Hand-over after the visit to the wafer inspection group.

They run their own inspection benches and pay for every repair. They need a motorised stage that lifts and turns a wafer held on a vacuum chuck. With their sister sites we expect 200 a year.

**What it must do**
- Lift 10 mm at 10 mm/s, in steps of 5 µm or finer. Turn ±160° at 40°/s, with 1 N m at the table.
- Carry 100 N centred on the chuck, or 50 N at 40 mm off centre.
- Hold the turning angle within 0.05° anywhere, and allow the wafer face to be levelled within 0.02 mm over 100 mm.
- Stay at height under full load when the power fails.
- Hold 100 mm SEMI wafers, located by their flat, and round pieces of 25, 50 and 75 mm. Uncovered areas must not spoil the vacuum.

**What it must fit**
- Three M6 points on a flat bench, measured from the turning axis: (−75, −60), (75, −60) and (0, 100) mm. Plugs face −y.
- Footprint 210 × 300 mm without plugs. Wafer face at most 105 mm above the bench at mid-travel. Mass at most 9 kg.
- Their controller: 24 V, two-phase stepping motors at 1 A, one channel and one 25-pin D-sub per axis, no encoder inputs.
- Four vacuum lines, 0.8 bar below ambient: three 4 mm tubes on the plug side, one 6 mm hose on the far side.
- A clean, dry room. People lean on the plugs, so allow 100 N there.

**Repairs**
Their technicians work with hex keys. The chuck must come off without losing its levelling. Either motor should come out without disturbing the table's bearing.

**Money and shop**
They will pay about €7,500 without the controller, so aim for €3,000 to make. We are a precision milling and turning shop. We grind round and flat faces, but not threads or gear teeth, and we buy only stock hobs.

## Design

The load comes first. I allow 7.9 kg for the whole stage, of which about 7 kg rises. With 100 N on the chuck the lift must raise about 170 N. An off-centre 50 N at 40 mm adds only 2 N m. The harsher case is a hand on the plugs: 100 N, almost 180 mm from the axis.

Next is the order of the axes. If the lift stood on the turntable, its motor leads would have to follow ±160°. With the turntable on the lift, the electrical leads see only 10 mm of travel and just the vacuum tubes turn. They can rise through the middle, so I keep a 50 mm bore free.

**Lifting around an open middle**

That bore rules out a central screw. One screw beside it, at 83.5 mm, would load the guides with 170 N × 0.0835 m = 14 N m, and the table would tip with every change of load. Three screws at 120° carry the load between them. The controller has one channel for the lift and the cost aim leaves no room for three motors, so one motor turns all three through a toothed belt.

The screws are bought 6 × 1 ball screws. At 10 mm/s they turn at 600 rpm. Pulleys of 14 and 28 teeth put the motor at 1200 rpm, and one full step of 200 gives 2.5 µm. I count on a third of the motor's 0.12 N m at that speed. Through 2:1, less 0.02 N m of drag, 0.06 N m remains: 0.06 × 2π × 0.9 / 0.001 = 340 N, twice what is needed.

A stalled motor sets the strength: (0.24 − 0.02) × 2π × 0.9 / 0.001 / 3 = 415 N on each screw. The screws are rated at 600 N and their angular contact pairs at 1 kN.

The nuts stand on the base and the screws turn in the lifting body, so pulleys, belt and motor ride together. Three size 7 rail guides, each in line with a screw, take the sideways loads. Optical sensors trip 5.3 mm from mid-travel and the stops lie at 5.7 mm. The 0.4 mm between is what a stop from 10 mm/s needs at 125 mm/s². A wall on the base is the lower stop, and three screw heads, set level, are the upper one.

A brake would hold the height without power, but it costs money and height. Friction alone is too little to rely on. The full load asks 170 N × 0.001 × 0.9 / 2π = 0.024 N m at the screws. I estimate at least 0.015 of drag and 0.012 of motor detent, together 0.027. That margin is thin, and a hand on the plugs makes the need 270 × 0.001 × 0.9 / 2π = 0.039 N m. So the lift needs a spring-applied brake that power releases, with at least 0.04 N m at the motor's shaft, which is 0.08 at the screws. Its place and its supply from the controller have to be worked out.

**Turning without play**

An angle of 0.05° is 0.03 mm at a 36 mm radius. A 6:1 belt would give 0.3° per full step. A 90:1 worm gives 0.02° and runs at 600 rpm for 40°/s.

We can't grind a worm thread, and a thread quenched after cutting would bend. I cut it in bar that is sold at 450 HB, then grind only the journals and polish the flanks. The phosphor bronze wheel is hobbed with a stock 0.8 module hob as a helical gear and lapped on a spare worm. Its 65 mm hub is a press fit, 0.04 tight, in a rotor seat ground together with the raceway. Clearance there could use up much of the 0.03 mm.

Fixed centres would leave play as the teeth wear. The worm therefore sits in a carrier that swings on a 1.5 mm leaf, milled in one piece with its foot, so there is no pivot play. At 1 N m the teeth push the worm away with 10.4 N. Their 28 N along the worm act 9.2 mm beside the leaf and add 5.2 N at the mesh, so about 16 N in all. The spring gives 13.4 N at 92 mm from the leaf, against 50 mm for the mesh, so 24.7 N. After the leaf's own force I expect 21 N new and 16.7 N fully worn. A keeper screw limits the swing to 0.43 mm each way. An Oldham coupling lets the worm move sideways while the motor stays fixed.

With friction at 0.1 the worm is about 47% efficient, so 1 N m asks 1 / 90 / 0.47 = 0.024 N m. I allow 0.05 for the preloaded mesh, and expect 0.1 from the 0.25 N m motor at speed.

For the table bearing I could buy a thin-section ring, but its own fits would come between wheel and axis. Instead, 36 balls of 4 mm run directly between the outer ring and the rotor, both 420 stainless with induction-hardened, ground races. A threaded ring carries the upper flank and sets the preload. The whole bearing fits in the ring's 9.5 mm height. The room is clean and dry, so a 1 mm gap does instead of a rubbing seal.

**Wafer, vacuum and wiring**

An adapter on the rotor carries a levelling plate on three fine screws at 60 mm radius, and six sprung screws hold it down. With a 0.5 mm pitch, 0.02 mm over the wafer is about 13° of turn. The chuck bolts to this plate with six screws and two dowels, so it comes off while the adjusters stay locked.

One common vacuum space would leak as soon as a 25 mm piece lay on the chuck. Each of the four lines therefore has its own channel and ring grooves, for 25, 50, 75 and 100 mm. Two pins meet the wafer's flat and one its edge. The tubes rise through the bore as one heat-set coil of about 1.8 turns, which winds and unwinds instead of twisting on its barbs.

Motor and sensor leads plug into one board behind the two D-subs. Its inputs are pulled up by resistors that aren't drawn, so a broken limit sensor lead stops the axis.

**How 200 a year are made**

At this number I don't want casting tools. Base and body are milled from 6061, round steel parts are turned, and faces are ground only where they guide or seat. The connector box's panel and cover are laser-cut sheet, with two bends in all.

Assembly starts with tubes and flags on the base. The body gets its screws, sensors, worm carrier and motors, then goes down over the base. The guides follow, then the belt. Each screw turns in its loosened pulley until the body is level. Outer ring, rotor with wheel, balls and preload ring come next, and only then is the worm's spring set. Box and chuck stack close the job.

To change a motor, the stage comes off the bench, the apron off the base and the box cover off its posts. The rotation motor then comes out forwards with its bracket after two screws and a coupling screw, all reached from below. The lift motor's four screws are reached from above, just outside the outer ring, and it drops out downwards with its pulley. With the belt slack a screw can turn on its own, so the body's level must be checked afterwards. The screws' slots and nuts lie under the outer ring, so a lost level can't be reset without lifting the bearing. A way to hold the three pulleys meanwhile has to be worked out.

**Against the brief**

- Lift travel, speed and step: met by calculation; ±5 mm, 10 mm/s, 2.5 µm.
- Turning range and speed: met by calculation; the limits are at ±165°. There is no hard stop, so a failed limit could wind up the tubes; a stop just beyond the limits must be added before release.
- 100 N centred: met; of the 340 N worked out I rate the drive at 220, against 170. 50 N at 40 mm: met, 16 N more on the worst screw.
- 1 N m: to be tested with worn teeth, where the spring has 16.7 N against 16.
- 0.05° and 0.02 mm levelling: to be tested.
- Height held without power: missed. Friction's 0.027 N m is too thin a margin over 0.024, and falls short of the 0.039 with a hand on the plugs. To be tested once the brake has its place and supply.
- Wafers and separate vacuum areas: met in layout. Leakage and the coil's life are to be tested.
- Bench points, controller and vacuum lines: met in layout, but for the brake's supply; 7 mm bushes at the three given places, a 1 A motor and a 25-pin D-sub for each axis, three 4 mm elbows in front and a 6 mm barb on the far side.
- Hex keys: enough for chuck, levelling and motors, but the cable plugs' screws are slotted and must give way to socket or thumb screws.
- Footprint: met without the apron, 186 × 265 mm over the vacuum elbows. At the lower stop the box clears the bench by only 0.3 mm, so nothing may lie under it. At the upper stop the gap is 11.7 mm and lets a fingertip in, so a fixed apron on the base must keep hands out from under box, rotation motor, plugs and body; its shape round the plugs and elbows has to be worked out. The plugs end 299 mm from the base's far edge, so the group must say whether an apron round them may pass 300.
- Wafer face: met, 94 mm. Mass: met on my 7.9 kg estimate without brake and apron, to be weighed with both.
- 100 N on the plugs: the motor plate sees about 8.5 N m at the body's rim, or 85 MPa at its screw. Its arm nearer the plugs, 6 × 6, takes 62 N at 62 mm, or 108 MPa, against 275 MPa yield. The panel's uprights and the plugs themselves are to be tested.
- Chuck off without relevelling: met. Motors out without touching the bearing: met in layout for the rotation motor, with the stage off the bench. For the lift motor it stays open until the pulleys can be held; the brake isn't in that layout either, so the change is to be tried with it.
- €3,000: not costed; parts and shop hours have to be priced first. One lift motor, an unground worm thread and a folded box serve it; brake and apron add to it.

Open points, not yet in the model that follows:
- Brake: no release until it holds the full load and 100 N on the plugs with the power cut.
- Apron: no release until fingers stay out over the whole travel.
- Turning stop: no release until it halts the table just beyond either limit.
- Holder for the three pulleys: to be worked out, then tried in a change of the lift motor.
- Cable plugs: socket or thumb screws in place of the slotted ones.

design.py (build123d, millimetres) builds the pieces and their assembly, and ends with product, the parts list, where each made piece names the folder of its shop programs. Its other words: bodies: what moves as one, the first standing still; joins: how the copies of a body hold; joints: a tree, each at 0 in the pose drawn; stops: copies that meet at the end of a range; couples: gears, screws, belts and cables; springs: their two ends; cables: drawn only; order: each copy with the way it comes from, and how far; show: about six seconds of the product at work; in_place: wound, tied or threaded where it sits; carries: the load of its use; yearly: how many are made in a year; spec: the ratings, loads, sizes and flows of such a product; lead: screwed in along its way; aside: pushed off its place meanwhile; drives: what moves each axis; tools: tool points with their payload; unit: two parts of one bought reducer or screw. Part 1 of 4:

FILE: design.py
"""Lift and rotation wafer stage with a levelled vacuum chuck.

Three ball screws, tied together by one toothed belt, raise the round body on three miniature guides. The body carries
both motors, the connector box and a four-point ball bearing, whose rotor a spring-loaded worm turns.
"""
import math
from functools import cache

from build123d import *


# ---------------------------------------------------------------- threads and standard heads
PITCH = {2: 0.4, 3: 0.5, 4: 0.7, 5: 0.8, 6: 1, 8: 1.25}
CORE = {2: 1.6, 3: 2.5, 4: 3.3, 5: 4.2, 6: 5, 8: 6.8}  # tap drills
CLEAR = {2: 2.4, 3: 3.4, 4: 4.5, 5: 5.5, 6: 6.6}
SINK = {2: 4.2, 3: 6, 4: 8, 5: 10.2, 6: 11}  # counterbores
HEAD = {2: 3.8, 3: 5.5, 4: 7, 5: 8.5, 6: 10}  # ISO 4762
KEY = {2: 1.5, 3: 2.5, 4: 3, 5: 4, 6: 5}
FINE = 0.5  # pitch of retainers, preload ring and adjusters
UNC_D, UNC_PITCH = 2.84, 0.635  # 4-40 UNC of the D-sub screw locks
CORNER, SMALL_CORNER = 3.2, 2.2  # inside corners for 6 and 4 mm cutters
LEAD_IN = 0.3

# ---------------------------------------------------------------- the stage at home; heights are above the floor
RIM_R, BORE_D = 93, 50
LIMIT = 5.3  # from home to each end of run, where a sensor trips; the working travel is 5
STROKE = LIMIT + 0.4  # from home to each stop; a stop from 10 mm/s at 125 mm/s2 fits in between
TURN = 165  # from home to each limit
STATIONS = (90, 210, 330)  # a ball screw and a guide at each
SCREW_R = 83.5

# Base
BASE_T, BODY_Z = 12, 30
EAR_TIP, EAR_ANGLE = 110, 55  # the ear's flanks touch the rim at this angle
BASE_FRONT, BASE_SHOULDER, BASE_FRONT_X = -70, -58.5, 85
FEET = ((-75, -60), (75, -60), (0, 100))
BUSH_D, BUSH_BORE = 10, 7
WALL_IN, WALL_OUT, WALL_TOP = 72, 75, BODY_Z - STROKE  # its top is the lower stop
WALL_ARCS = ((-20, 59), (100, 200))
KEY_HOLE = 4.5  # under each lift sensor's screw
TUBE_WAY_ANGLE, TUBE_WAY_T, TUBE_WAY_W, TUBE_WAY_Z, TUBE_LANE = 255, 17.5, 13, 7.8, 4.3  # both ways meet the bore along the coil
HOSE_WAY_T, HOSE_WAY_W, HOSE_WAY_Z, HOSE_PORT_Z = 16, 7, 3.7, 6
PORT_WINDOW, PORT_WINDOW_W = (66, 83), 16  # the hose ends on the ear's flank, and a tube goes on from this window
GUARD_D, GUARD_T, GUARD_SCREW_R, GUARD_FIRST, GUARD_THREAD = 72, 1.5, 31, 65, 6  # a ring keeps the tubes in their ways
LOCK_Z, LOCK_WAYS, LOCK_THREAD, LOCK_ENTRY_D = 8, (55, 210, 0), 15, 5  # set screws that lock the ball nuts
HOLDER_SINK, POST_SINK = 7, 3.5
STOP_R, STOP_T, STOP_L, STOP_FLOOR = 85, 17.5, 35, 34  # the upper stop is a screw's head beside each ball screw, all three set level

# Ball screw, 6 x 1, and its nut in a brass holder
HOLDER_D, HOLDER_W, HOLDER_H, HOLDER_SCREW = 25, 16, 7.5, 9.3
NUT_THREAD, NUT_PITCH, NUT_TAIL_D, NUT_TAIL_L, NUT_HEAD_D, NUT_HEAD_H, NUT_FLATS = 12, 1, 10, 6.5, 14, 2, 13
NUT_HOLE = 10.3  # nut and holder float until the screw has centred them
SPINDLE_D, LEAD, SPINDLE_Z, COLLAR_H, SPINDLE_SLOT, THIN_NUT_H = 6, 1, 6.2, 3, (0.6, 0.8), 2.2
BRG_D, BRG_OD, BRG_W, BRG_INNER, BRG_SHOULDER, BRG_RELIEF = 5, 11, 5, 6.9, 6.8, 9.5  # bearing 685
PAIR_D, PAIR_W, PAIR_SHOULDER = 4, 9, 6.2  # two angular contact bearings 4 x 11 x 4.5 on each ball screw
BRG_Z, RETAINER_D, RETAINER_L, RETAINER_IN = 33, 12, 5, 3
RETAINER_TAP, RETAINER_DRILL, RETAINER_SLOT = 3.8, 4.8, (2, 1.2)

# Belt drive, GT2 x 4 mm, 2:1
BELT_PITCH, BELT_TEETH, BELT_W, BELT_Z = 2, 303, 4, 47
BELT_BACK, BELT_LAND, BELT_TOOTH = 0.38, 0.25, 0.7
PULLEY_TEETH, PULLEY_FLANGE_D, PULLEY_FACE, PULLEY_FLANGE_T, PULLEY_RECESS = 28, 19.5, 4.4, 0.4, 2.3
PINION_TEETH, PINION_D, PINION_Z, PINION_SCREW_Z = 14, 12, 39, 3  # the motor's pulley
PULLEY_R, PINION_R = (teeth * BELT_PITCH / (2 * math.pi) for teeth in (PULLEY_TEETH, PINION_TEETH))
PULLEY_Z, PULLEY_TOP = BRG_Z + PAIR_W, BELT_Z + PULLEY_FACE / 2 + PULLEY_FLANGE_T
SPINDLE_NUT_Z = PULLEY_TOP - PULLEY_RECESS  # the nut passes 0.5 under the outer ring
PULLEY_SCREW_D, PULLEY_SCREW_Z = 2, 3.8
IDLER_R = BRG_OD / 2 + BELT_BACK
IDLER_Y = -SCREW_R / 2 - PULLEY_R - IDLER_R
LIFT_MOTOR_X = -40
LIFT_MOTOR_Y = IDLER_Y - ((BELT_TEETH - PULLEY_TEETH) * BELT_PITCH - 3 * math.sqrt(3) * SCREW_R - (math.pi - 2) * (PINION_R + IDLER_R)) / 2
IDLERS = [(LIFT_MOTOR_X + side * (PINION_R + IDLER_R), IDLER_Y) for side in (-1, 1)]
IDLER_STUD, IDLER_SLOT, IDLER_PLAY = 7, (1, 1.2), 0.03  # the bearing is set with retaining compound

# Guides, miniature size 7
RAIL_W, RAIL_H, RAIL_L, RAIL_PITCH, RAIL_SINK = 7, 4.8, 36, 15, 2.3
CARRIAGE_W, CARRIAGE_L, CARRIAGE_BLOCK, CARRIAGE_GAP, GUIDE_H, CARRIAGE_HOLES = 17, 22.5, 13.5, 1.5, 8, (8, 12)
POST_R, POST_T, POST_W, POST_Z, POST_SCREW, POST_LEDGE, POST_THREAD = 66, 7, 18, 8, 5, 1, 8.5
POST_POCKET, POST_PLAY = (56.5, 75.3), 0.1
GUIDE_Z = POST_Z + RAIL_L / 2
BRACKET_T, BRACKET_W, BRACKET_DROP, BRACKET_SINK, WING_W, WING_T, WING_H, WING_SCREW = 3, 18, 7.5, 1, 36, 7, 4, 14.5
WINDOW_R, WINDOW_W = (52.5, 75.3), 22

# Lift body
BODY_H = 20
BODY_TOP = BODY_Z + BODY_H
OPENING_R, WELL_R, WELL_Z, BELT_ROOM_R, BELT_FLOOR = 39.5, 72, 41, 78, 44
BELT_GAP, IDLER_ROOM = 10.5, 7
LUG_W, LUG_R, LUG_IN, LUG_CLEAR, LUG_H = 22.5, 95, 87, 10.2, BODY_TOP - BELT_FLOOR - 0.15
LUG_PIN, LUG_PIN_D, LUG_PIN_IN, LUG_PIN_SEAT, LUG_HOLE = (90.6, 9.6), 1.5, 2.5, 1.6, 1.6
DOWEL_ANGLES, DOWEL_D, DOWEL_SEAT, DOWEL_HOLE, DOWEL_FIT, DOWEL_L, DOWEL_IN = (35, 155), 3, 2.98, 3.1, 3.05, 8, 5
ARCH_R, ARCH_Y, SIGHT_ANGLE, SIGHT_R, SIGHT_Z, SIGHT_FROM = 8, 42, 141, 4, 32, 84

# Lift sensors and their flags
FLAG_ANGLE, PAD_R, PAD_W = 131, 79, 31
FLAG_AT, FLAG_T, FLAG_W, FLAG_Z, FLAG_REACH = (-11.5, -2, 7.5), 0.5, 8, 15.6, 6
FLAG_SLOT_Y, FLAG_SLOT_W, FLAG_SCREWS, FLAG_SETBACK = 4.6, 2.2, (18, 22.2), 1.5
BEAM_Z = 33
FLAG_SET = 0.5  # each flag can be set this far up or down, and the upper one 4 mm down
FLAG_CLEAR = 0.3  # over the base, at a flag's lowest setting
FLAGS = {"lower": (WALL_TOP + FLAG_SET, BEAM_Z - LIMIT, FLAG_SET), "origin": (WALL_TOP + FLAG_SET, BEAM_Z, FLAG_SET), "upper": (BEAM_Z + LIMIT, 43, 4)}  # vane from, to; way down
FORK_L, FORK_W, FORK_T, FORK_R, FORK_HOLE, SENSOR_SLOT = 16, 8.5, 5, 62, 5, 3
FORK_ROOM, FLAG_ROOM, FLAG_ROOM_W, NOTCH_W = 53, (71, 82), 34, 16

# Rotation sensors. A vane of half a turn tells the origin sensor on which side the table stands. A deeper tab of it reaches
# the two limit sensors, which lie lower: it keeps each dark for 15 degrees past its limit, and one of them through all of the forbidden 30
GATE_R, GATE_L, GATE_W, GATE_H, GATE_BASE, GATE_SCREW, GATE_NOTCH = 45, 8, 6, 8, 2, 7, 3
ORIGIN_ANGLE, ORIGIN_Z, LIMITS_ANGLE, LIMITS_Z = 235, 39, 257.5, 36
VANE_T, VANE_Z, TAB_Z, TAB_ANGLE = 1, 44.5, WELL_Z + 0.5, 180 - TURN
GATES = ((ORIGIN_ANGLE, ORIGIN_Z), (LIMITS_ANGLE - TAB_ANGLE / 2, LIMITS_Z), (LIMITS_ANGLE + TAB_ANGLE / 2, LIMITS_Z))

# Main bearing
RING_H, RING_EDGE, RING_SCREW_R, RING_SCREWS, RING_FIRST, RING_SINK_Z, RING_THREAD = 9.5, 7, 87.5, 12, 20, 3, 8.5
RING_TOP = BODY_TOP + RING_H
BALL_D, BALLS, RACE_R, RACE_Z, RACE_GAP, RACE_SPLIT = 4, 36, 74.5, 54.5, 0.5, 0.7
RACE_V = BALL_D / math.sqrt(2)  # from a ball's centre to the apex of its 90 degree groove
PRELOAD_D, PILOT_D, THREAD_END, RELIEF_W = 163, 162, 57, 1
SPANNER_R, SPANNER_D, SPANNER_DEPTH, SPANNER_FIRST = 79, 2.5, 2, 11
CAGE_T, CAGE_IN, CAGE_OUT, CAGE_POCKET = 1, 74.3, 80.3, 4.3

# Rotor
STAGE_H, ROTOR_Z, ROTOR_FACE_D = 60.2, 39.5, 128
DISH_Z, DISH_FLOOR_R, DISH_STEP, DISH_FOOT_R, DISH_R, DISH_LAND = 46, 33.5, 1, 36.5, 53, 1.5
HUB_R, HUB_COLLAR_R, HUB_STEP_Z, HUB_STEP_R, WEB_Z, GROOVE_R = 38.8, 40.3, 47.5, 49, 51, 72.3
LOAD_R, LOAD_HOLES = 60, 6
STAR_R, LOBE_TIP, LOBE_FOOT, RECESS_R, RECESS_Z = 56.5, 3.3, 8.5, 69.5, 57.5
LIGHT_D, LIGHT_R, LIGHT_SPREAD = 12, 62.8, 6.5
WHEEL_SCREW_R, WHEEL_SCREWS, WHEEL_SINK, WHEEL_THREAD = 29, 8, 3.2, 7.5

# Worm gear, 90:1
MODULE, TEETH, SHIFT, PRESSURE, BACKLASH, WORM_PD, WORM_SHAFT, WORM_NECK = 0.8, 90, -1, 20, 0.02, 8.4, 6.3, (5.9, 5)
TOOTH_H, TIP_ROOM = 2.25 * MODULE, 0.4  # backlash and lapping use 0.19 of the room between tips and roots; the rest takes up 0.07 of wear on each flank
WORM_TIP = WORM_PD / 2 + 1.25 * MODULE - TIP_ROOM
WORM_ROOT = WORM_TIP - TOOTH_H
LEAD_ANGLE = math.degrees(math.asin(MODULE / WORM_PD))
WORM_LEAD = math.pi * MODULE / math.cos(math.radians(LEAD_ANGLE))
FLANK = math.tan(math.radians(PRESSURE)) / math.cos(math.radians(LEAD_ANGLE))  # slope of a flank in the wheel's plane
WHEEL_R, WHEEL_LEAD = WORM_LEAD * TEETH / (2 * math.pi), WORM_LEAD * TEETH / math.tan(math.radians(LEAD_ANGLE))
WORM_X, WORM_Z = WHEEL_R + SHIFT * MODULE + WORM_PD / 2, 26
WHEEL_W, WHEEL_HUB_D, WHEEL_TOP = 6, 65, 41
WHEEL_GRIP = 0.04  # the hub's light press fit centres the teeth on the raceway; the screws draw it home
WHEEL_Z, WHEEL_TIP = WORM_Z - WHEEL_W / 2, WHEEL_R + (1 + SHIFT) * MODULE
WORM_FROM, WORM_SEATS, WORM_HALF, FLAT_L, FLAT, CENTRE_D = -77, (-58, 18), 8, 10, 0.5, 2

# Worm carrier. It is one piece with its foot, and swings on the leaf between them, which has no play along the worm or upward
CARRIER_H, CARRIER_HALF, CARRIER_WINDOW, WINDOW_HALF = 15, 8, 37.5, 18
CARRIER_Y = (WORM_SEATS[0] - BRG_W - RETAINER_IN, WORM_SEATS[1] + BRG_W + RETAINER_IN)
CARRIER_Z, CARRIER_TOP = WORM_Z - CARRIER_H / 2, WORM_Z + CARRIER_H / 2
ROOM_Z = CARRIER_TOP + 0.5  # only the foot touches the body
CARRIER_NOTCH = ((-42.5, -21), (37.5, -35.5))
LEAF_T, LEAF_Y, LEAF_SLOT = 1.5, (-56, -44), 4.6
LEAF_X = WORM_X - CARRIER_HALF - LEAF_SLOT - LEAF_T
FOOT_X, FOOT_Y, FOOT_SINK = 3.5, -61.5, 5
FOOT_SCREWS, FOOT_DOWELS = ((8, -57), (16.5, -48.5)), ((7.5, -48), (17, -57.5))
TAIL_X, TAIL_END = (19, 29.7), 48
KEEPER_AT, KEEPER_HOLE, KEEPER_SINK = (24.3, 36.5), 5.5, (8.5, 6)  # it touches only when the worm is 0.43 into or out of mesh
SPRING_D, SPRING_WIRE, SPRING_COILS, SPRING_FREE, SPRING_POCKET, SPRING_SEAT, SPRING_SCREW_D, SPRING_SCREW_L = 6, 0.7, 6, 15.5, 6.5, 1.5, 8, 8
BLOCK_X, BLOCK_L, BLOCK_H, BLOCK_SCREW, BLOCK_SINK = (36, 46), 26, 14, 9, 4
SPRING_L = BLOCK_X[1] - SPRING_SCREW_L - TAIL_X[1] + SPRING_SEAT
COUPLING_D, COUPLING_L, COUPLING_SCREW, COUPLING_HUB, COUPLING_RELIEF = 14, 20, 3.5, 6.5, 6  # each shaft ends with its hub

# Steppers: side, length, front cap, rear cap, cap corner, stack chamfer, hole pitch, shaft length
TURN_MOTOR = (39.5, 40.5, 9, 10, 3, 4.5, 31, 16.5)  # NEMA 16 face
LIFT_MOTOR = (35, 28, 7, 8, 5, 4, 26, 13.5)  # NEMA 14 face
MOTOR_PILOT, MOTOR_Y = 22, -100.5
MOUNT_FLANGE, MOUNT_CORE, MOUNT_TOP, MOUNT_UNDER, MOUNT_SLOT, MOUNT_L = 2.5, 23.5, 20, 7.5, 17.5, 38
MOUNT_GAP, MOUNT_GROOVE = 4.5, (9.5, 13, 4)  # groove from, to, depth
MOUNT_KEY, KEY_PLAY = 3, 0.1  # the bracket slides into the body on a key, which lines the motor up with the worm
MOUNT_SCREWS, MOUNT_SINK, MOUNT_THREAD, MOUNT_PILOT = ((WORM_X - 15, -80), (WORM_X + 15, -71.8)), 6, 7.5, MOTOR_PILOT + 0.05  # a key reaches both past the base

# Connector box
BOX_X, BOX_Y, BOX_REAR, BOX_Z = (-93, 15), -139, -67, (6, 57)
COVER_T, COVER_BEND, COVER_GAP, FOOT_ROOM = 1, 1, 0.5, 7  # bend radius
COVER_SCREWS = ((-72.5, -76), (-72.5, -96), (-3, -96.5))
LEAD_NOTCH_W, PANEL_T = 3.5, 1.5
DECK_Z, DECK_T, DECK_REAR, DECK_BAY, DECK_NOSE = 36, 6, -70, -103.5, -127
DECK_CLEAR = ((-65, -82), (-10, -93.5), -91.3)  # corners that keep its rear edge off the body's rim
TONGUE_W, TONGUE_END, TONGUE_SCREWS, TONGUE_SINK, MOTOR_SLIDE = 24, -66, ((-4, -71.5), (4, -81)), 2, 1.2
UPRIGHT_W, UPRIGHT_D, UPRIGHT_Z, UPRIGHT_NOTCH, UPRIGHT_ROOM = 6, 8, (7, 55.6), 1, (6.5, 3.2)
DECK_FRONT, DECK_THREAD = BOX_Y + UPRIGHT_D - UPRIGHT_NOTCH, 7.5
PANEL_SCREW_X, PANEL_SCREW_Z = (-88.7, 10.7), (10, 53)
PORT_X, PORT_Z, PORT_HOLE = 2, (15.5, 30.5, 45.5), 10
MANIFOLD_X, MANIFOLD_Z, MANIFOLD_T, MANIFOLD_SCREWS = (-9.5, 7), (9, 52), 10, ((-6, 21), (-6, 40))
ELBOW_SWIVEL, ELBOW_HEX, ELBOW_AXIS, ELBOW_REACH = (0, -5, -29), 6.5, 11.5, 14
TUBE_D, HOSE_D, BARB_HEX, BARB_L = 4, 6, 3, 9

DSUB_X, DSUB_Z, DSUB_LOCK = -51.3, (20.5, 42), 47.04
DSUB_FLANGE, DSUB_SHELL, DSUB_CUTOUT, DSUB_PITCH, DSUB_ROWS, DSUB_DEPTH = (53, 12.5), (39.6, 9), (40.5, 10), 2.77, 2.84, 6.3
HOOD_T, HOOD_SIDE, HOOD_NUT, HOOD_EAR = 15, ((20.5, 1), (20.5, 29), (16.8, 37), (7.5, 43.5)), (10.3, 33.7), 8
HOOD_SADDLE, HOOD_RAMP = (2.8, 5.25, 1.5), ((28, 2, 0), (35, 5, 1), (43.5, 5, 1))  # flat, width and drop of an ear; place, width and rise along the clamp
LOOSE_PLUGS = (((-185.5, -4.5, 24.15), -51, 0), ((-167, -7.5, 43.6), -51, 13))
BOARD_X, BOARD_Z, BOARD_T, BOARD_CORNER = (-84.5, -20), (9, 53.5), 1.6, 1
BOARD_Y = BOX_Y + DSUB_DEPTH + BOARD_T
MOTOR_HEADER_X, MOTOR_HEADER_Z, HEADER_PITCH = -66.5, (12.8, 49.7), 2  # JST PH
SENSOR_HEADER_X, SENSOR_HEADER_Z = (-80, -71, -62), (28.2, 34.3)  # one for each sensor; a row for each axis

# Leads, tubes and cables
MOTOR_LEAD_D, SENSOR_LEAD_D = 2.5, 1.9
GROMMET_HOLE, GROMMET_OD, GROMMET_FLANGE = 4, 6.5, 1.2
CLIP_D, CLIP_W, CLIP_T, CLIP_BEND, CLIP_HOLE, CLIP_SCREW, CLIP_END = 4, 10, 1.2, 1, 4.4, 8, 13  # nylon P-clips; screw and end are measured from the loop's bore
CLIP_LEGS = 2 * CLIP_T + 0.02
CLIPS = (((-48, 0), 180), ((-39, -49), 180), ((-17, -61), 0))  # each grips three leads, 9 mm or more from the worm wheel: place, and way to the screw
LOOM_Z = BODY_Z - CLIP_T - CLIP_D / 2
# Four tubes, heat-set as one coil, rise through the bore. Each has 1.8 turns: at the ends of the table's turn the coil is 30 and 47 across
# in the bore of 50, and no tube is twisted on its barb. It stretches far enough to lay the levelling plate beside the stage
COIL_R, COIL_LEAD, COIL_TURNS, COIL_TOP, COIL_EXIT = 16, 22.5, 1.5, 44.4, 105
CABLE_D, SLEEVE_D = 7.6, 16
SLEEVE_WAY = ((-55, -221, 22), (-56, -236, 19), (-63, -263, 16), (-84, -289, 18), (-114, -296, 28), (-148, -275, 37), (-176, -239, 41), (-192, -200, 42), (-195, -135, 37),
              (-187, -92, 29.5), (-184, -76, 28))
HOSE_WAY = ((62, 108, 14), (82, 123, 30), (90, 148, 36), (88, 170, 40), (80, 198, 43), (52, 217, 45), (14, 224, 43), (-22, 222, 38), (-60, 207, 30), (-100, 175, 15), (-117, 133, 5), (-114, 96, 3))

# Chuck stack
ADAPTER_D, ADAPTER_T, ADAPTER_FLAT, ADAPTER_SINK, SPIGOT_H = 152, 9, 74.3, 6.3, 1.2
PLATE_D, PLATE_T, PLATE_Z = 139, 15.5, 70
PULL_SPREAD, PULL_SINK, WAVE_GAP = 12.5, 10.5, 0.5
ADJUSTER_D, ADJUSTER_L, ADJUSTER_TIP, ADJUSTER_SINK, ADJUSTER_KEY, CHIP_ROOM, ADJUSTER_LOCK_Z = 6, 21.5, 4.5, (9, 6), 3, 1.5, 3
SEAL_BORE, SEAL_CORD, SEAL_GROOVE = 92, 1.5, (2.2, 1.2)
BARB_R, BARB_THREAD, PASSAGE_D = 9, 5.5, 2.5
CHUCK_D, CHUCK_T, CHUCK_SCREW_R, CHUCK_SCREWS, CHUCK_SINK, CHUCK_THREAD, CHUCK_EDGE = 110.5, 8.5, 51, 6, 4, 6.5, 0.2
CHUCK_Z = PLATE_Z + PLATE_T
GROOVES, GROOVE_FIRST, GROOVE_PITCH, GROOVE_D, GROOVE_DEPTH, SUCTION_D = 9, 5.1, 4.7, 1.5, 0.5, 1
GROOVE_RADII = [GROOVE_FIRST + k * GROOVE_PITCH for k in range(GROOVES)]
CHANNEL_W, CHANNEL_DEPTH = 4.5, 5
# Each line has a channel and grooves of its own, so one that is left open takes no vacuum from the others; ground faces part the channels
ZONES = {0: GROOVE_RADII[:2], 90: GROOVE_RADII[2:4], 180: GROOVE_RADII[4:7], 270: GROOVE_RADII[7:]}  # by direction: under wafers from 25, 50, 75 and 100 mm
WAFER_PINS, WAFER_PIN_L, WAFER_PIN_H = ((0, 51), (48.3, 13), (48.3, -13)), 10, 5  # SEMI M1 100 mm wafer and its flat
PIN_D, PIN_SEAT = 2, 2.05  # they are set with retaining compound
STACK_DOWELS, STACK_DOWEL_R = (150, 270), 51.5  # plate and chuck each fit one way only; the short dowels let the plate tilt

# Shoulder screw 4 x 10
SHOULDER_D = 4  # shoulder diameter, h8
SHOULDER_L = 10  # shoulder length, +0.25 / 0
SHOULDER_M = 3  # thread, major diameter
SHOULDER_PITCH = 0.5  # thread pitch
SHOULDER_B = 7  # thread length below the shoulder, neck included
SHOULDER_NECK = 2.2  # neck diameter between thread and shoulder
SHOULDER_NECKW = 1.5  # neck length, without thread
SHOULDER_RELIEF = 1  # grinding relief under the head, where the shoulder doesn't guide
SHOULDER_HEAD = 7  # head diameter
SHOULDER_K = 3  # head height
SHOULDER_HEX = 2  # hexagon socket, across flats
SHOULDER_SOCKET = 1.5  # socket depth

# Standoff M3 x 14
STANDOFF_M = 3  # both threads, major diameter
STANDOFF_PITCH = 0.5  # thread pitch
STANDOFF_L = 14  # length of the hexagon, the height that it gives
STANDOFF_STUD = 6  # stud length
STANDOFF_AF = 5.5  # width across flats
STANDOFF_DEPTH = 6  # female thread depth

# Set screw with a brass tip
GRUB_D = 3  # thread, major diameter
GRUB_L = 6  # length with the tip
GRUB_PITCH = 0.5  # thread pitch, coarse
GRUB_KEY = 1.5  # hexagon socket, across flats
GRUB_SOCKET = 1.8  # socket depth
GRUB_TIP = 1.4  # tip diameter
GRUB_OUT = 0.7  # how far the tip stands out
GRUB_IN = 0.8  # how deep the tip sits in the screw

# ---------------------------------------------------------------- helpers
UP = (Align.CENTER, Align.CENTER, Align.MIN)
DOWN = (Align.CENTER, Align.CENTER, Align.MAX)
UNDER, OUT, FRONT, BACK = Rot(180, 0, 0), Rot(0, 90, 0), Rot(90, 0, 0), Rot(-90, 0, 0)  # turn +z to -z, +x, -y, +y


def polar(angle, r, t=0):
    """The point r out along a direction and t to its left."""
    c, s = math.cos(math.radians(angle)), math.sin(math.radians(angle))
    return r * c - t * s, r * s + t * c


def ray(angle, r, t=0, z=0):
    return Location((*polar(angle, r, t), z), (0, 0, angle))


def pitch_circle(r, count, first=0):
    return [polar(first + 360 * k / count, r) for k in range(count)]


def sector(start, end, inner, outer):
    with BuildSketch() as shape:
        with BuildLine():
            for r in (inner, outer):
                ThreePointArc(*[polar(angle, r) for angle in (start, (start + end) / 2, end)])
            for angle in (start, end):
                Line(polar(angle, inner), polar(angle, outer))
        make_face()
    return shape.sketch


def at_height(points, z):
    return [(x, y, z) for x, y in points]


def from_under(points, z=0):
    return [Pos(x, y, z) * UNDER for x, y in points]


def tapped_hole(size, depth):
    """A blind thread, drilled three pitches deeper."""
    CounterBoreHole(CORE[size] / 2, size / 2, depth, depth + 3 * PITCH[size])


def screw_hole(size, sink, depth):
    CounterBoreHole(CLEAR[size] / 2, SINK[size] / 2, sink, depth)


def outline(*points):
    """A polygon; a third number rounds that corner."""
    corners = [p[:2] for p in points]
    if sum(a[0] * b[1] - b[0] * a[1] for a, b in zip(corners, corners[1:] + corners[:1])) < 0:
        corners.reverse()
    with BuildSketch() as shape:
        Polygon(*corners, align=None)
        for x, y, r in (p for p in points if len(p) == 3):
            fillet(shape.vertices().sort_by_distance((x, y, 0))[0], r)
    return shape.sketch


def span(x0, x1, y0, y1, r=0):
    with BuildSketch() as shape:
        with Locations(((x0 + x1) / 2, (y0 + y1) / 2)):
            RectangleRounded(x1 - x0, y1 - y0, r) if r else Rectangle(x1 - x0, y1 - y0)
    return shape.sketch


def turned(profile, z0=0):
    """The half section (r, z) of a round piece whose underside lies at z0."""
    return Plane.XZ * outline(*[(r, z - z0, *corner) for r, z, *corner in profile])


def sink(sketch, z, depth):
    """Cuts a pocket from z upward."""
    extrude(Plane.XY.offset(z) * sketch, amount=depth, dir=(0, 0, 1), mode=Mode.SUBTRACT)


def hexagon(across, z, height, mode=Mode.ADD):
    extrude(Face(Wire.make_polygon(at_height(pitch_circle(across / math.sqrt(3), 6), z))), amount=height, mode=mode)


def d_shape(width, height):
    lean = height * math.tan(math.radians(10))
    w, h, r = width / 2 + 0.4, height / 2, 0.28 * height
    return outline((-w, h, r), (-w + lean, -h, r), (w - lean, -h, r), (w, h, r))


SCREW_AT = [polar(a, SCREW_R) for a in STATIONS]
RING_SCREW_AT = pitch_circle(RING_SCREW_R, RING_SCREWS, RING_FIRST)
DOWEL_AT = [polar(a, RING_SCREW_R) for a in DOWEL_ANGLES]
HOLDER_SCREW_AT = [polar(a, SCREW_R, t) for a in STATIONS for t in (-HOLDER_SCREW, HOLDER_SCREW)]
POST_SCREW_AT = [polar(a, POST_R + POST_T / 2, t) for a in STATIONS for t in (-POST_SCREW, POST_SCREW)]
WING_SCREW_AT = [polar(a, POST_R - GUIDE_H - WING_T / 2, t) for a in STATIONS for t in (-WING_SCREW, WING_SCREW)]
CARRIAGE_HOLE_AT = [(a * CARRIAGE_HOLES[0] / 2, b * CARRIAGE_HOLES[1] / 2) for a in (-1, 1) for b in (-1, 1)]
LUG_HOLE_AT = [(LUG_PIN[0] - SCREW_R, t) for t in (-LUG_PIN[1], LUG_PIN[1])]
MOUNT_HOLE_AT = [(x - WORM_X, y - MOTOR_Y) for x, y in MOUNT_SCREWS]
SPANNER_AT = pitch_circle(SPANNER_R, 3, SPANNER_FIRST)
LUG_PIN_AT = [polar(a, LUG_PIN[0], t) for a in STATIONS for t in (-LUG_PIN[1], LUG_PIN[1])]
STOP_AT = [polar(a, STOP_R, STOP_T) for a in STATIONS]
GATE_SCREW_AT = [(*polar(a, GATE_R + GATE_SCREW), z) for a, z in GATES]
GUARD_SCREW_AT = pitch_circle(GUARD_SCREW_R, 4, GUARD_FIRST)
FORK_SCREW_AT = [polar(FLAG_ANGLE, FORK_R + FORK_HOLE, t) for t in FLAG_AT]
FLAG_SCREW_AT = [(t + FLAG_SLOT_Y, z) for t in FLAG_AT for z in FLAG_SCREWS]
CLIP_SCREW_AT = [(x + dx, y + dy) for (x, y), way in CLIPS for dx, dy in [polar(way, CLIP_D / 2 + CLIP_SCREW)]]
HOSE_PORTS = [ray(EAR_ANGLE, r, HOSE_WAY_T, HOSE_PORT_Z) * OUT for r in (PORT_WINDOW[1], RIM_R)]
TONGUE_SCREW_AT = [(LIFT_MOTOR_X + x, y) for x, y in TONGUE_SCREWS]
BLOCK_SCREW_AT = [(sum(BLOCK_X) / 2, ARCH_Y + t) for t in (-BLOCK_SCREW, BLOCK_SCREW)]
WHEEL_SCREW_AT = pitch_circle(WHEEL_SCREW_R, WHEEL_SCREWS)
WHEEL_DOWEL_AT = [polar(180 / WHEEL_SCREWS, WHEEL_SCREW_R)]
LOAD_AT = pitch_circle(LOAD_R, LOAD_HOLES)
LIGHT_AT = [p for side in (-1, 1) for p in pitch_circle(LIGHT_R, LOAD_HOLES, 180 / LOAD_HOLES + side * LIGHT_SPREAD)]
ADJUSTER_AT = [polar(a, LOAD_R) for a in STATIONS]
PULL_AT = [polar(a + side * PULL_SPREAD, LOAD_R) for a in STATIONS for side in (-1, 1)]
CHUCK_SCREW_AT = pitch_circle(CHUCK_SCREW_R, CHUCK_SCREWS)
PLATE_DOWEL_AT, CHUCK_DOWEL_AT = ([polar(a, r) for a in STACK_DOWELS] for r in (LOAD_R, STACK_DOWEL_R))
SUCTION_AT = [polar(a, r) for a, radii in ZONES.items() for r in radii]
BARB_AT = [polar(a, BARB_R) for a in ZONES]
PANEL_SCREW_AT = [(x, z) for x in PANEL_SCREW_X for z in PANEL_SCREW_Z]
MOTOR_HEADER_AT = [(MOTOR_HEADER_X, z) for z in MOTOR_HEADER_Z]
SENSOR_HEADER_AT = [(x, z) for z in SENSOR_HEADER_Z for x in SENSOR_HEADER_X]
LOCK_AT = [(DSUB_X + side * DSUB_LOCK / 2, z) for z in DSUB_Z for side in (-1, 1)]
DSUB_PINS = [((k - 6) * DSUB_PITCH, DSUB_ROWS / 2) for k in range(13)] + [((k - 5.5) * DSUB_PITCH, -DSUB_ROWS / 2) for k in range(12)]


def square(pitch, x=0, y=0):
    return [(x + a * pitch / 2, y + b * pitch / 2) for a, b in ((-1, -1), (1, -1), (1, 1), (-1, 1))]


# ---------------------------------------------------------------- base and what stands on it
def base_outline():
    touch = polar(EAR_ANGLE, RIM_R)
    tip = touch[0] - (EAR_TIP - touch[1]) * math.tan(math.radians(EAR_ANGLE))
    with BuildSketch() as shape:
        with BuildLine():
            Polyline((0, BASE_FRONT), (BASE_FRONT_X, BASE_FRONT), (RIM_R, BASE_SHOULDER), (RIM_R, 0))
            RadiusArc((RIM_R, 0), touch, -RIM_R)
            Polyline(touch, (tip, EAR_TIP), (0, EAR_TIP))
            mirror(about=Plane.YZ)
        make_face()
    return shape.sketch


def base_wall():
    with BuildSketch() as shape:
        add([sector(*arc, WALL_IN, WALL_OUT) for arc in WALL_ARCS])
        add(Rot(0, 0, FLAG_ANGLE) * span(WALL_IN + 0.5, PAD_R, -PAD_W / 2, PAD_W / 2))  # pad for the flags
        fillet([shape.vertices().sort_by_distance((*polar(FLAG_ANGLE, WALL_IN + 1, t), 0))[0] for t in (-PAD_W / 2, PAD_W / 2)], CORNER)
    return shape.sketch


def post_pocket(angle):
    return Rot(0, 0, angle) * span(*POST_POCKET, -POST_W / 2, POST_W / 2, SMALL_CORNER)


def tube_way():
    return Rot(0, 0, TUBE_WAY_ANGLE) * span(-CORNER, RIM_R, TUBE_WAY_T - TUBE_WAY_W / 2, TUBE_WAY_T + TUBE_WAY_W / 2, CORNER)


def hose_way():
    return Rot(0, 0, EAR_ANGLE) * span(0, PORT_WINDOW[0] + 2 * CORNER, HOSE_WAY_T - HOSE_WAY_W / 2, HOSE_WAY_T + HOSE_WAY_W / 2, CORNER)


def port_window():
    return Rot(0, 0, EAR_ANGLE) * span(*PORT_WINDOW, HOSE_WAY_T - PORT_WINDOW_W / 2, HOSE_WAY_T + PORT_WINDOW_W / 2, CORNER)


def make_base():
    with BuildPart() as base:
        extrude(base_outline(), amount=BASE_T, dir=(0, 0, 1))
        extrude(base_wall(), amount=WALL_TOP, dir=(0, 0, 1))
        Hole(BORE_D / 2)
        for way, floor in ((tube_way(), TUBE_WAY_Z), (hose_way(), HOSE_WAY_Z), (port_window(), 0)):
            sink(way, floor, BASE_T - floor)
        with Locations(HOSE_PORTS[0]):
            Cylinder(5 / 2, RIM_R, align=UP, mode=Mode.SUBTRACT)
        with Locations(*at_height(GUARD_SCREW_AT, BASE_T)):
            tapped_hole(3, GUARD_THREAD)
        for angle in STATIONS:
            sink(post_pocket(angle), POST_Z, BASE_T - POST_Z)
        with Locations(*FEET):
            Hole(BUSH_D / 2)
        with Locations(*SCREW_AT):
            Hole(NUT_HOLE / 2)
        with Locations(*STOP_AT):
            Hole(4 / 2)
        with Locations(*FORK_SCREW_AT):
            Hole(KEY_HOLE / 2)
        with Locations(*from_under(HOLDER_SCREW_AT)):
            screw_hole(3, HOLDER_SINK, BASE_T)
        with Locations(*from_under(POST_SCREW_AT)):
            screw_hole(3, POST_SINK, POST_Z)
        with Locations(*[Location((x, y, LOCK_Z), (0, 0, way)) * Pos(LOCK_THREAD, 0, 0) * OUT for (x, y), way in zip(SCREW_AT, LOCK_WAYS)]):
            Cylinder(4 / 2, LOCK_THREAD, align=DOWN, mode=Mode.SUBTRACT)
            Cylinder(LOCK_ENTRY_D / 2, LOCK_THREAD, align=UP, mode=Mode.SUBTRACT)
        with Locations(*[ray(FLAG_ANGLE, PAD_R, t, z) * OUT for t, z in FLAG_SCREW_AT]):
            Hole(2 / 2, 10)
    return base.part


def guard_outline():
    with BuildSketch() as shape:
        Circle(GUARD_D / 2)
        Circle(BORE_D / 2, mode=Mode.SUBTRACT)
        with Locations(*GUARD_SCREW_AT):
            Circle(CLEAR[3] / 2, mode=Mode.SUBTRACT)
    return shape.sketch


def make_tube_guard():
    with BuildPart() as guard:
        extrude(guard_outline(), amount=GUARD_T)
    return guard.part


def bush_profile():
    r, bore = BUSH_D / 2 + 0.02, BUSH_BORE / 2  # 0.04 tight
    return [(bore, 0), (r - LEAD_IN, 0), (r, 1), (r, BASE_T), (bore + LEAD_IN, BASE_T), (bore, BASE_T - LEAD_IN)]


def make_foot_bush():
    with BuildPart() as bush:
        revolve(turned(bush_profile()), Axis.Z)
    return bush.part


def holder_outline():
    with BuildSketch() as shape:
        Circle(HOLDER_D / 2)
        Rectangle(HOLDER_W, 2 * HOLDER_D, mode=Mode.INTERSECT)
    return shape.sketch


def make_nut_holder():
    with BuildPart() as holder:
        extrude(holder_outline(), amount=HOLDER_H)
        Hole(NUT_THREAD / 2)
        with Locations((0, -HOLDER_SCREW), (0, HOLDER_SCREW)):
            Hole(3 / 2)
    return holder.part


def post_outline():
    return span(-RAIL_L / 2, RAIL_L / 2, (POST_PLAY - POST_W) / 2, (POST_W - POST_PLAY) / 2)


def rail_seat():
    """The rail lies between two shoulders."""
    return span(-RAIL_L / 2 - 6, RAIL_L / 2 + 6, -RAIL_W / 2 - 0.03, RAIL_W / 2 + 0.03)


def make_guide_post():
    """Lies on its back: x along the rail, the rail's seat on top."""
    with BuildPart() as post:
        extrude(post_outline(), amount=POST_T + POST_LEDGE)
        sink(rail_seat(), POST_T, POST_LEDGE)
        with GridLocations(RAIL_PITCH, 0, 2, 1):
            Hole(2 / 2)
        with Locations(*[Pos(-RAIL_L / 2, t, POST_T / 2) * Rot(0, -90, 0) for t in (-POST_SCREW, POST_SCREW)]):
            tapped_hole(3, POST_THREAD)
    return post.part


def bracket_outline():
    y, w, stem = WELL_Z - GUIDE_Z, WING_W / 2, BRACKET_W / 2
    return outline((-BRACKET_DROP, -stem), (y, -stem, SMALL_CORNER), (y, -w), (y + WING_H, -w), (y + WING_H, w), (y, w), (y, stem, SMALL_CORNER), (-BRACKET_DROP, stem))


def bracket_step():
    return span(-2 * BRACKET_DROP, WELL_Z - GUIDE_Z, -WING_W / 2 - 6, WING_W / 2 + 6)


def make_guide_bracket():
    """Lies on the face that meets the carriage: x along the rail."""
    with BuildPart() as bracket:
        extrude(bracket_outline(), amount=WING_T)
        sink(bracket_step(), BRACKET_T, WING_T)
        with Locations(*at_height(CARRIAGE_HOLE_AT, BRACKET_T)):
            screw_hole(2, BRACKET_SINK, BRACKET_T)
        with Locations(*[Pos(WELL_Z - GUIDE_Z + WING_H, t, WING_T / 2) * OUT for t in (-WING_SCREW, WING_SCREW)]):
            Hole(CLEAR[3] / 2, WING_H)
    return bracket.part


def flag_face(kind):
    """The flag's foot as seen from outside: across, and up."""
    low, high, adjust = FLAGS[kind]
    edge, foot = 1.5 * FLAG_T, max(0, BASE_T + FLAG_CLEAR + adjust - FLAG_Z)
    start, end = 0 if foot else FLAG_SCREWS[0] - FLAG_SET - FLAG_Z, FLAG_SCREWS[1] + adjust - FLAG_Z  # the upper flag's foot is shorter, and its slot open below
    with BuildSketch() as shape:
        add(outline((FLAG_SETBACK, foot), (FLAG_W, foot), (FLAG_W, high - FLAG_Z), (edge, high - FLAG_Z), (edge, low - FLAG_Z), (FLAG_SETBACK, low - FLAG_Z)))
        with Locations((FLAG_SLOT_Y, (start + end) / 2)):
            SlotCenterToCenter(end - start, FLAG_SLOT_W, rotation=90, mode=Mode.SUBTRACT)
    return shape.sketch


def flag(kind):
    low, high, _ = FLAGS[kind]
    t = FLAG_T
    with BuildPart() as sheet:
        extrude(Plane.YZ * flag_face(kind), amount=t, dir=(1, 0, 0))
        vane = outline((-FLAG_REACH, -t / 2), (t, -t / 2), (t, 3 * t), (0, 3 * t), (0, t / 2), (-FLAG_REACH, t / 2))
        for corner, radius in (((t, -t / 2, 0), 2 * t), ((0, t / 2, 0), t)):
            vane = vane.face().fillet_2d(radius, [vane.vertices().sort_by_distance(corner)[0]])
        extrude(Plane.XY.offset(low - FLAG_Z) * vane, amount=high - low, dir=(0, 0, 1))
    return sheet.part


def make_lower_flag():
    return flag("lower")


def make_origin_flag():
    return flag("origin")


def make_upper_flag():
    return flag("upper")


# ---------------------------------------------------------------- lift body and belt drive
def lug_slot(angle):
    return Rot(0, 0, angle) * span(WELL_R, RIM_R + 8, -LUG_W / 2 - 0.05, LUG_W / 2 + 0.05, CORNER)


def belt_room():
    with BuildSketch() as room:
        RegularPolygon(SCREW_R, 3, rotation=STATIONS[0])
        offset(amount=BELT_GAP)
        Circle(BELT_ROOM_R)
        add([lug_slot(angle) for angle in STATIONS])
        add(span(LIFT_MOTOR_X - TONGUE_W / 2, LIFT_MOTOR_X + TONGUE_W / 2, -RIM_R - 8, IDLER_Y, CORNER))
        with Locations(IDLERS[0]):
            Circle(IDLER_ROOM)
    return room.sketch


def well():
    with BuildSketch() as room:
        Circle(WELL_R)
        SlotCenterPoint(Vector(IDLERS[0]) / 2, IDLERS[0], 2 * IDLER_ROOM)
    return room.sketch


def tongue_pocket():
    return span(LIFT_MOTOR_X - TONGUE_W / 2, LIFT_MOTOR_X + TONGUE_W / 2, -RIM_R - 8, TONGUE_END, CORNER)


def guide_window(angle):
    return Rot(0, 0, angle) * span(*WINDOW_R, -WINDOW_W / 2, WINDOW_W / 2, CORNER)


def gate_pocket(angle):
    """Its walls keep the sensor square."""
    with BuildSketch() as room:
        with Locations(ray(angle, GATE_R)):
            SlotCenterToCenter(2 * GATE_SCREW, GATE_W + 0.1)
    return room.sketch


def gate_notch(angle):
    """Open toward the middle, so that a lead goes in with its plug on."""
    with BuildSketch() as room:
        with Locations(ray(angle, GATE_R - GATE_L / 2)):
            SlotCenterToCenter(GATE_L, GATE_NOTCH)
    return room.sketch


def flag_window():
    return Rot(0, 0, FLAG_ANGLE) * span(*FLAG_ROOM, -FLAG_ROOM_W / 2, FLAG_ROOM_W / 2, CORNER)


def fork_room():
    w, n, far, out, r = FLAG_ROOM_W / 2, NOTCH_W / 2, FLAG_ROOM[1], RIM_R + 8, CORNER
    return Rot(0, 0, FLAG_ANGLE) * outline((FORK_ROOM, -w, r), (far, -w, r), (far, -n), (out, -n, r), (out, n, r), (far, n), (far, w, r), (FORK_ROOM, w, r))


def carrier_room():
    """Its front end is the keyway for the motor bracket."""
    left, right = (WORM_X + side * (MOUNT_CORE + KEY_PLAY) / 2 for side in (-1, 1))
    leaf, tail, front, end, r = LEAF_X - 2, TAIL_X[0] - 1.5, FOOT_Y - 1.5, ARCH_Y + BLOCK_L / 2 + 2, CORNER
    return outline((left, MOTOR_Y, r), (right, MOTOR_Y, r), (right, end, r), (tail, end, r), (tail, 0), (leaf, -WINDOW_HALF), (leaf, front, r), (left, front))


def foot_seat():
    return span(FOOT_X - 0.5, WORM_X, FOOT_Y - 0.5, LEAF_Y[1] + 0.5, CORNER)

def make_lift_body():
    with BuildPart() as body:
        Cylinder(RIM_R, BODY_H, align=UP)
        Hole(OPENING_R)
        # from above: belt room, well, and seats for the deck and the rotation sensors
        sink(belt_room(), BELT_FLOOR - BODY_Z, BODY_H)
        sink(well(), WELL_Z - BODY_Z, BODY_H)
        sink(tongue_pocket(), DECK_Z - BODY_Z, BODY_H)
        for angle, z in GATES:
            sink(gate_pocket(angle), z - BODY_Z, BODY_H)
            sink(gate_notch(angle), 0, BODY_H)
        for window in (*map(guide_window, STATIONS), flag_window()):
            sink(window, 0, BODY_H)
        with Locations(*at_height(RING_SCREW_AT, BODY_H)):
            tapped_hole(4, RING_THREAD)
        with Locations(*at_height(DOWEL_AT, BODY_H)):
            Hole(DOWEL_SEAT / 2, DOWEL_IN + 1)
        with Locations(*at_height(LUG_PIN_AT, BELT_FLOOR - BODY_Z)):
            Hole(LUG_PIN_SEAT / 2, LUG_PIN_IN)
        with Locations(*at_height(STOP_AT, BODY_H)):
            screw_hole(4, BODY_TOP - STOP_FLOOR, BODY_H)
        with Locations(*IDLERS, *TONGUE_SCREW_AT, *CLIP_SCREW_AT):
            Hole(4 / 2)
        with Locations(*WING_SCREW_AT, *FOOT_SCREWS, KEEPER_AT, *BLOCK_SCREW_AT):
            Hole(3 / 2)
        with Locations(*[at[:2] for at in GATE_SCREW_AT], *FORK_SCREW_AT):
            Hole(2 / 2)
        # from below: bearing seats, rooms for the worm carrier and the lift sensors, key ways
        with Locations(*SCREW_AT):
            Cylinder(RETAINER_D / 2, RETAINER_TAP, align=UP, mode=Mode.SUBTRACT)
            Cylinder((RETAINER_D - FINE) / 2, RETAINER_DRILL, align=UP, mode=Mode.SUBTRACT)
            Cylinder(BRG_OD / 2, PULLEY_Z - BODY_Z, align=UP, mode=Mode.SUBTRACT)
            Hole(BRG_RELIEF / 2)
        sink(carrier_room(), 0, ROOM_Z - BODY_Z)
        sink(foot_seat(), 0, CARRIER_TOP - BODY_Z)
        with Locations(*from_under(FOOT_DOWELS, CARRIER_TOP - BODY_Z)):
            Hole(DOWEL_SEAT / 2, DOWEL_IN + 1)
        sink(fork_room(), 0, BEAM_Z + FORK_T / 2 - BODY_Z)
        with Locations(*from_under(MOUNT_SCREWS)):
            tapped_hole(3, MOUNT_THREAD)
        with Locations(Pos(WORM_X, ARCH_Y, WORM_Z - BODY_Z) * Pos(ARCH_R, 0, 0) * OUT):
            Cylinder(ARCH_R, RIM_R, align=UP, mode=Mode.SUBTRACT)
            Sphere(ARCH_R, mode=Mode.SUBTRACT)
        with Locations(ray(SIGHT_ANGLE, SIGHT_FROM, 0, SIGHT_Z - BODY_Z) * OUT):
            Cylinder(SIGHT_R, RIM_R, align=UP, mode=Mode.SUBTRACT)
            Sphere(SIGHT_R, mode=Mode.SUBTRACT)
        with Locations(ray(SIGHT_ANGLE, SIGHT_FROM)):
            Cylinder(SIGHT_R, SIGHT_Z - BODY_Z, align=UP, mode=Mode.SUBTRACT)
            Box(RIM_R, 2 * SIGHT_R, SIGHT_Z - BODY_Z, align=(Align.MIN, Align.CENTER, Align.MIN), mode=Mode.SUBTRACT)
    return body.part


def retainer_profile():
    r, bore = RETAINER_D / 2, BRG_RELIEF / 2
    return [(bore, 0), (r - 0.4, 0), (r, 0.4), (r, RETAINER_L - 0.4), (r - 0.4, RETAINER_L), (bore, RETAINER_L)]


def make_bearing_retainer():
    with BuildPart() as retainer:
        revolve(turned(retainer_profile()), Axis.Z)
        with Locations((0, 0, RETAINER_L)):
            Box(2 * RETAINER_D, *RETAINER_SLOT, align=DOWN, mode=Mode.SUBTRACT)
    return retainer.part


def idler_profile():
    seat, r = BELT_Z - BRG_W / 2 - WELL_Z, (BRG_D - IDLER_PLAY) / 2
    top = seat + BRG_W + 0.2
    return [(0, -IDLER_STUD), (1.5, -IDLER_STUD), (2, 0.5 - IDLER_STUD), (2, -1.5), (1.5, -1.5), (1.5, 0), (BRG_SHOULDER / 2, 0), (BRG_SHOULDER / 2, seat),
            (r, seat), (r, top - LEAD_IN), (r - LEAD_IN, top), (0, top)]


def make_idler_pin():
    with BuildPart() as pin:
        revolve(turned(idler_profile()), Axis.Z)
        with Locations((0, 0, idler_profile()[-1][1])):
            Box(2 * BRG_D, *IDLER_SLOT, align=DOWN, mode=Mode.SUBTRACT)
    return pin.part


def lug_outline():
    """About the pulley's axis."""
    w, inner = LUG_W / 2, LUG_IN - SCREW_R
    edge, horn = math.sqrt(RIM_R**2 - w**2) - SCREW_R, math.sqrt(LUG_CLEAR**2 - inner**2)
    with BuildSketch() as shape:
        with BuildLine():
            Polyline((inner, -horn), (inner, -w), (edge, -w))
            ThreePointArc((edge, -w), (LUG_R - SCREW_R, 0), (edge, w))
            Polyline((edge, w), (inner, w), (inner, horn))
            ThreePointArc((inner, horn), (LUG_CLEAR, 0), (inner, -horn))
        make_face()
    return shape.sketch


def make_pulley_cover():
    with BuildPart() as cover:
        extrude(lug_outline(), amount=LUG_H, dir=(0, 0, 1))
        with Locations(*LUG_HOLE_AT):
            Hole(LUG_HOLE / 2)
    return cover.part


def deck_outline():
    left, right = (x + side * UPRIGHT_W / 2 for x, side in zip(PANEL_SCREW_X, (-1, 1)))
    x, nose, half, r = LIFT_MOTOR_X, LIFT_MOTOR[0] / 2, TONGUE_W / 2 - 0.03, CORNER
    (step_x, step_y), (bay_x, bay_y), root_y = DECK_CLEAR
    return outline((left, DECK_FRONT), (left + UPRIGHT_W, DECK_FRONT), (left + UPRIGHT_W, DECK_BAY, r), (x - nose, DECK_BAY, r), (x - nose, DECK_NOSE, 3), (x + nose, DECK_NOSE, 3),
                   (x + nose, DECK_BAY, r), (right - UPRIGHT_W, DECK_BAY, r), (right - UPRIGHT_W, DECK_FRONT), (right, DECK_FRONT), (right, bay_y), (bay_x, bay_y, 10), (x + half, root_y, r),
                   (x + half, TONGUE_END, r + 0.3), (x - half, TONGUE_END, r + 0.3), (x - half, step_y, r), (step_x, step_y, r), (step_x, DECK_REAR, 1), (left, DECK_REAR))


def deck_slots():
    with BuildSketch() as slots:
        with Locations((LIFT_MOTOR_X, LIFT_MOTOR_Y)):  # the motor slides to tension the belt
            SlotCenterToCenter(2 * MOTOR_SLIDE, MOTOR_PILOT + 0.1, rotation=90)
        with Locations(*square(LIFT_MOTOR[6], LIFT_MOTOR_X, LIFT_MOTOR_Y)):
            SlotCenterToCenter(2 * MOTOR_SLIDE, CLEAR[3], rotation=90)
    return slots.sketch


def make_deck():
    with BuildPart() as deck:
        extrude(deck_outline(), amount=DECK_T, dir=(0, 0, 1))
        sink(deck_slots(), 0, DECK_T)
        with Locations(*at_height(TONGUE_SCREW_AT, DECK_T)):  # the heads lie under the belt
            screw_hole(4, TONGUE_SINK, DECK_T)
        with Locations(*COVER_SCREWS):
            Hole(3 / 2)
        with Locations(*[Pos(x, DECK_FRONT, DECK_T / 2) * FRONT for x in PANEL_SCREW_X]):
            tapped_hole(3, DECK_THREAD)
    return deck.part


# ---------------------------------------------------------------- main bearing
def outer_race(side):
    """One flank of the outer groove: at the split, and at the bore."""
    return [(RACE_R + RACE_V - RACE_SPLIT, RACE_Z + side * RACE_SPLIT), (RACE_R + RACE_GAP, RACE_Z + side * (RACE_V - RACE_GAP))]


def inner_race(side):
    """One flank of the rotor's groove: at its floor, and at the rim."""
    return [(GROOVE_R, RACE_Z + side * (RACE_V - RACE_R + GROOVE_R)), (RACE_R - RACE_GAP, RACE_Z + side * (RACE_V - RACE_GAP))]


def ring_profile():
    r, pilot = PRELOAD_D / 2, PILOT_D / 2
    return [(RACE_R + RACE_GAP, BODY_TOP), (RIM_R - 0.2, BODY_TOP), (RIM_R, BODY_TOP + 0.2), (RIM_R, BODY_TOP + RING_EDGE), (RING_SCREW_R, RING_TOP),
            (r + 0.2, RING_TOP), (r, RING_TOP - 0.2), (r, THREAD_END), (r + 0.1, THREAD_END), (r + 0.1, THREAD_END - RELIEF_W), (pilot, THREAD_END - RELIEF_W),
            (pilot, RACE_Z - RACE_SPLIT, 0.6), *outer_race(-1)]


def make_outer_ring():
    with BuildPart() as ring:
        revolve(turned(ring_profile(), BODY_TOP), Axis.Z)
        with Locations(*at_height(RING_SCREW_AT, RING_H)):
            screw_hole(4, RING_H - RING_SINK_Z, RING_H)
        with Locations(*from_under(DOWEL_AT)):
            Hole(DOWEL_HOLE / 2, DOWEL_L - DOWEL_IN + 1)
    return ring.part


def preload_profile():
    r, pilot = PRELOAD_D / 2, PILOT_D / 2 - 0.02
    return [*outer_race(1)[::-1], (pilot - LEAD_IN, RACE_Z + RACE_SPLIT), (pilot, RACE_Z + RACE_SPLIT + LEAD_IN), (pilot, THREAD_END - 0.3), (r, THREAD_END + 0.2),
            (r, RING_TOP - 0.35), (r - 0.35, RING_TOP), (RACE_R + RACE_GAP, RING_TOP)]


def make_preload_ring():
    z0 = RACE_Z + RACE_SPLIT
    with BuildPart() as ring:
        revolve(turned(preload_profile(), z0), Axis.Z)
        with Locations(*at_height(SPANNER_AT, RING_TOP - z0)):
            Hole(SPANNER_D / 2, SPANNER_DEPTH)
    return ring.part


def cage_outline():
    with BuildSketch() as shape:
        Circle(CAGE_OUT)
        Circle(CAGE_IN, mode=Mode.SUBTRACT)
        with PolarLocations(RACE_R, BALLS):
            Circle(CAGE_POCKET / 2, mode=Mode.SUBTRACT)
    return shape.sketch


def make_ball_cage():
    with BuildPart() as cage:
        extrude(cage_outline(), amount=CAGE_T)
    return cage.part


def rotor_underside():
    rim = RACE_R - RACE_GAP
    return [(HUB_R, ROTOR_Z), (HUB_R, TAB_Z), (HUB_COLLAR_R, TAB_Z), (HUB_COLLAR_R, HUB_STEP_Z), (HUB_STEP_R, HUB_STEP_Z), (HUB_STEP_R, WEB_Z - 2), (HUB_STEP_R + 2, WEB_Z), (rim, WEB_Z)]


def vane():
    return sector(ORIGIN_ANGLE - 180, ORIGIN_ANGLE, GATE_R - VANE_T / 2, GATE_R + VANE_T / 2)


def limit_tab():
    return sector(GATES[1][0] - 180, GATES[2][0] - 180, GATE_R - VANE_T / 2, GATE_R + VANE_T / 2)


def rotor_seat():
    seat = WHEEL_HUB_D / 2
    return [(seat + LEAD_IN, ROTOR_Z), (seat, ROTOR_Z + LEAD_IN), (seat, WHEEL_TOP), (BORE_D / 2, WHEEL_TOP)]


def rotor_dish():
    return [(DISH_R + LEAD_IN, STAGE_H), (DISH_R, STAGE_H - LEAD_IN), (DISH_R, STAGE_H - DISH_LAND), (DISH_FOOT_R, DISH_Z + DISH_STEP), (DISH_FLOOR_R, DISH_Z + DISH_STEP),
            (DISH_FLOOR_R, DISH_Z), (BORE_D / 2, DISH_Z)]


def rotor_recess():
    """The room round the six-lobed load face."""
    with BuildSketch() as star:
        Circle(STAR_R)
        with PolarLocations(0, LOAD_HOLES):
            add(outline((STAR_R - 2, -LOBE_FOOT), (ROTOR_FACE_D / 2 - 0.1, -LOBE_TIP), (ROTOR_FACE_D / 2 - 0.1, LOBE_TIP), (STAR_R - 2, LOBE_FOOT)))
        fillet([v for v in star.vertices() if abs(math.hypot(v.X, v.Y) - STAR_R) < 0.01], CORNER)
    with BuildSketch() as room:
        Circle(RECESS_R)
        add(star.sketch, mode=Mode.SUBTRACT)
    return room.sketch


def make_rotor():
    top = [(RACE_R - RACE_GAP, RING_TOP), (ROTOR_FACE_D / 2, RING_TOP), (ROTOR_FACE_D / 2, STAGE_H)]
    profile = [*rotor_seat()[::-1], *rotor_underside(), *inner_race(-1)[::-1], *inner_race(1), *top, *rotor_dish()]
    with BuildPart() as rotor:
        revolve(turned(profile, ROTOR_Z), Axis.Z)
        for blade, z in ((vane(), VANE_Z), (limit_tab(), TAB_Z)):
            extrude(Plane.XY.offset(z - ROTOR_Z) * blade, amount=HUB_STEP_Z - z, dir=(0, 0, 1))
        sink(rotor_recess(), RECESS_Z - ROTOR_Z, STAGE_H)
        with Locations(*LIGHT_AT):
            Hole(LIGHT_D / 2)
        with Locations(*LOAD_AT):
            Hole(6 / 2)
        with Locations(*at_height(WHEEL_SCREW_AT, DISH_Z - ROTOR_Z)):
            screw_hole(3, WHEEL_SINK, DISH_Z - WHEEL_TOP)
        with Locations(*WHEEL_DOWEL_AT):
            Hole(DOWEL_HOLE / 2)
    return rotor.part
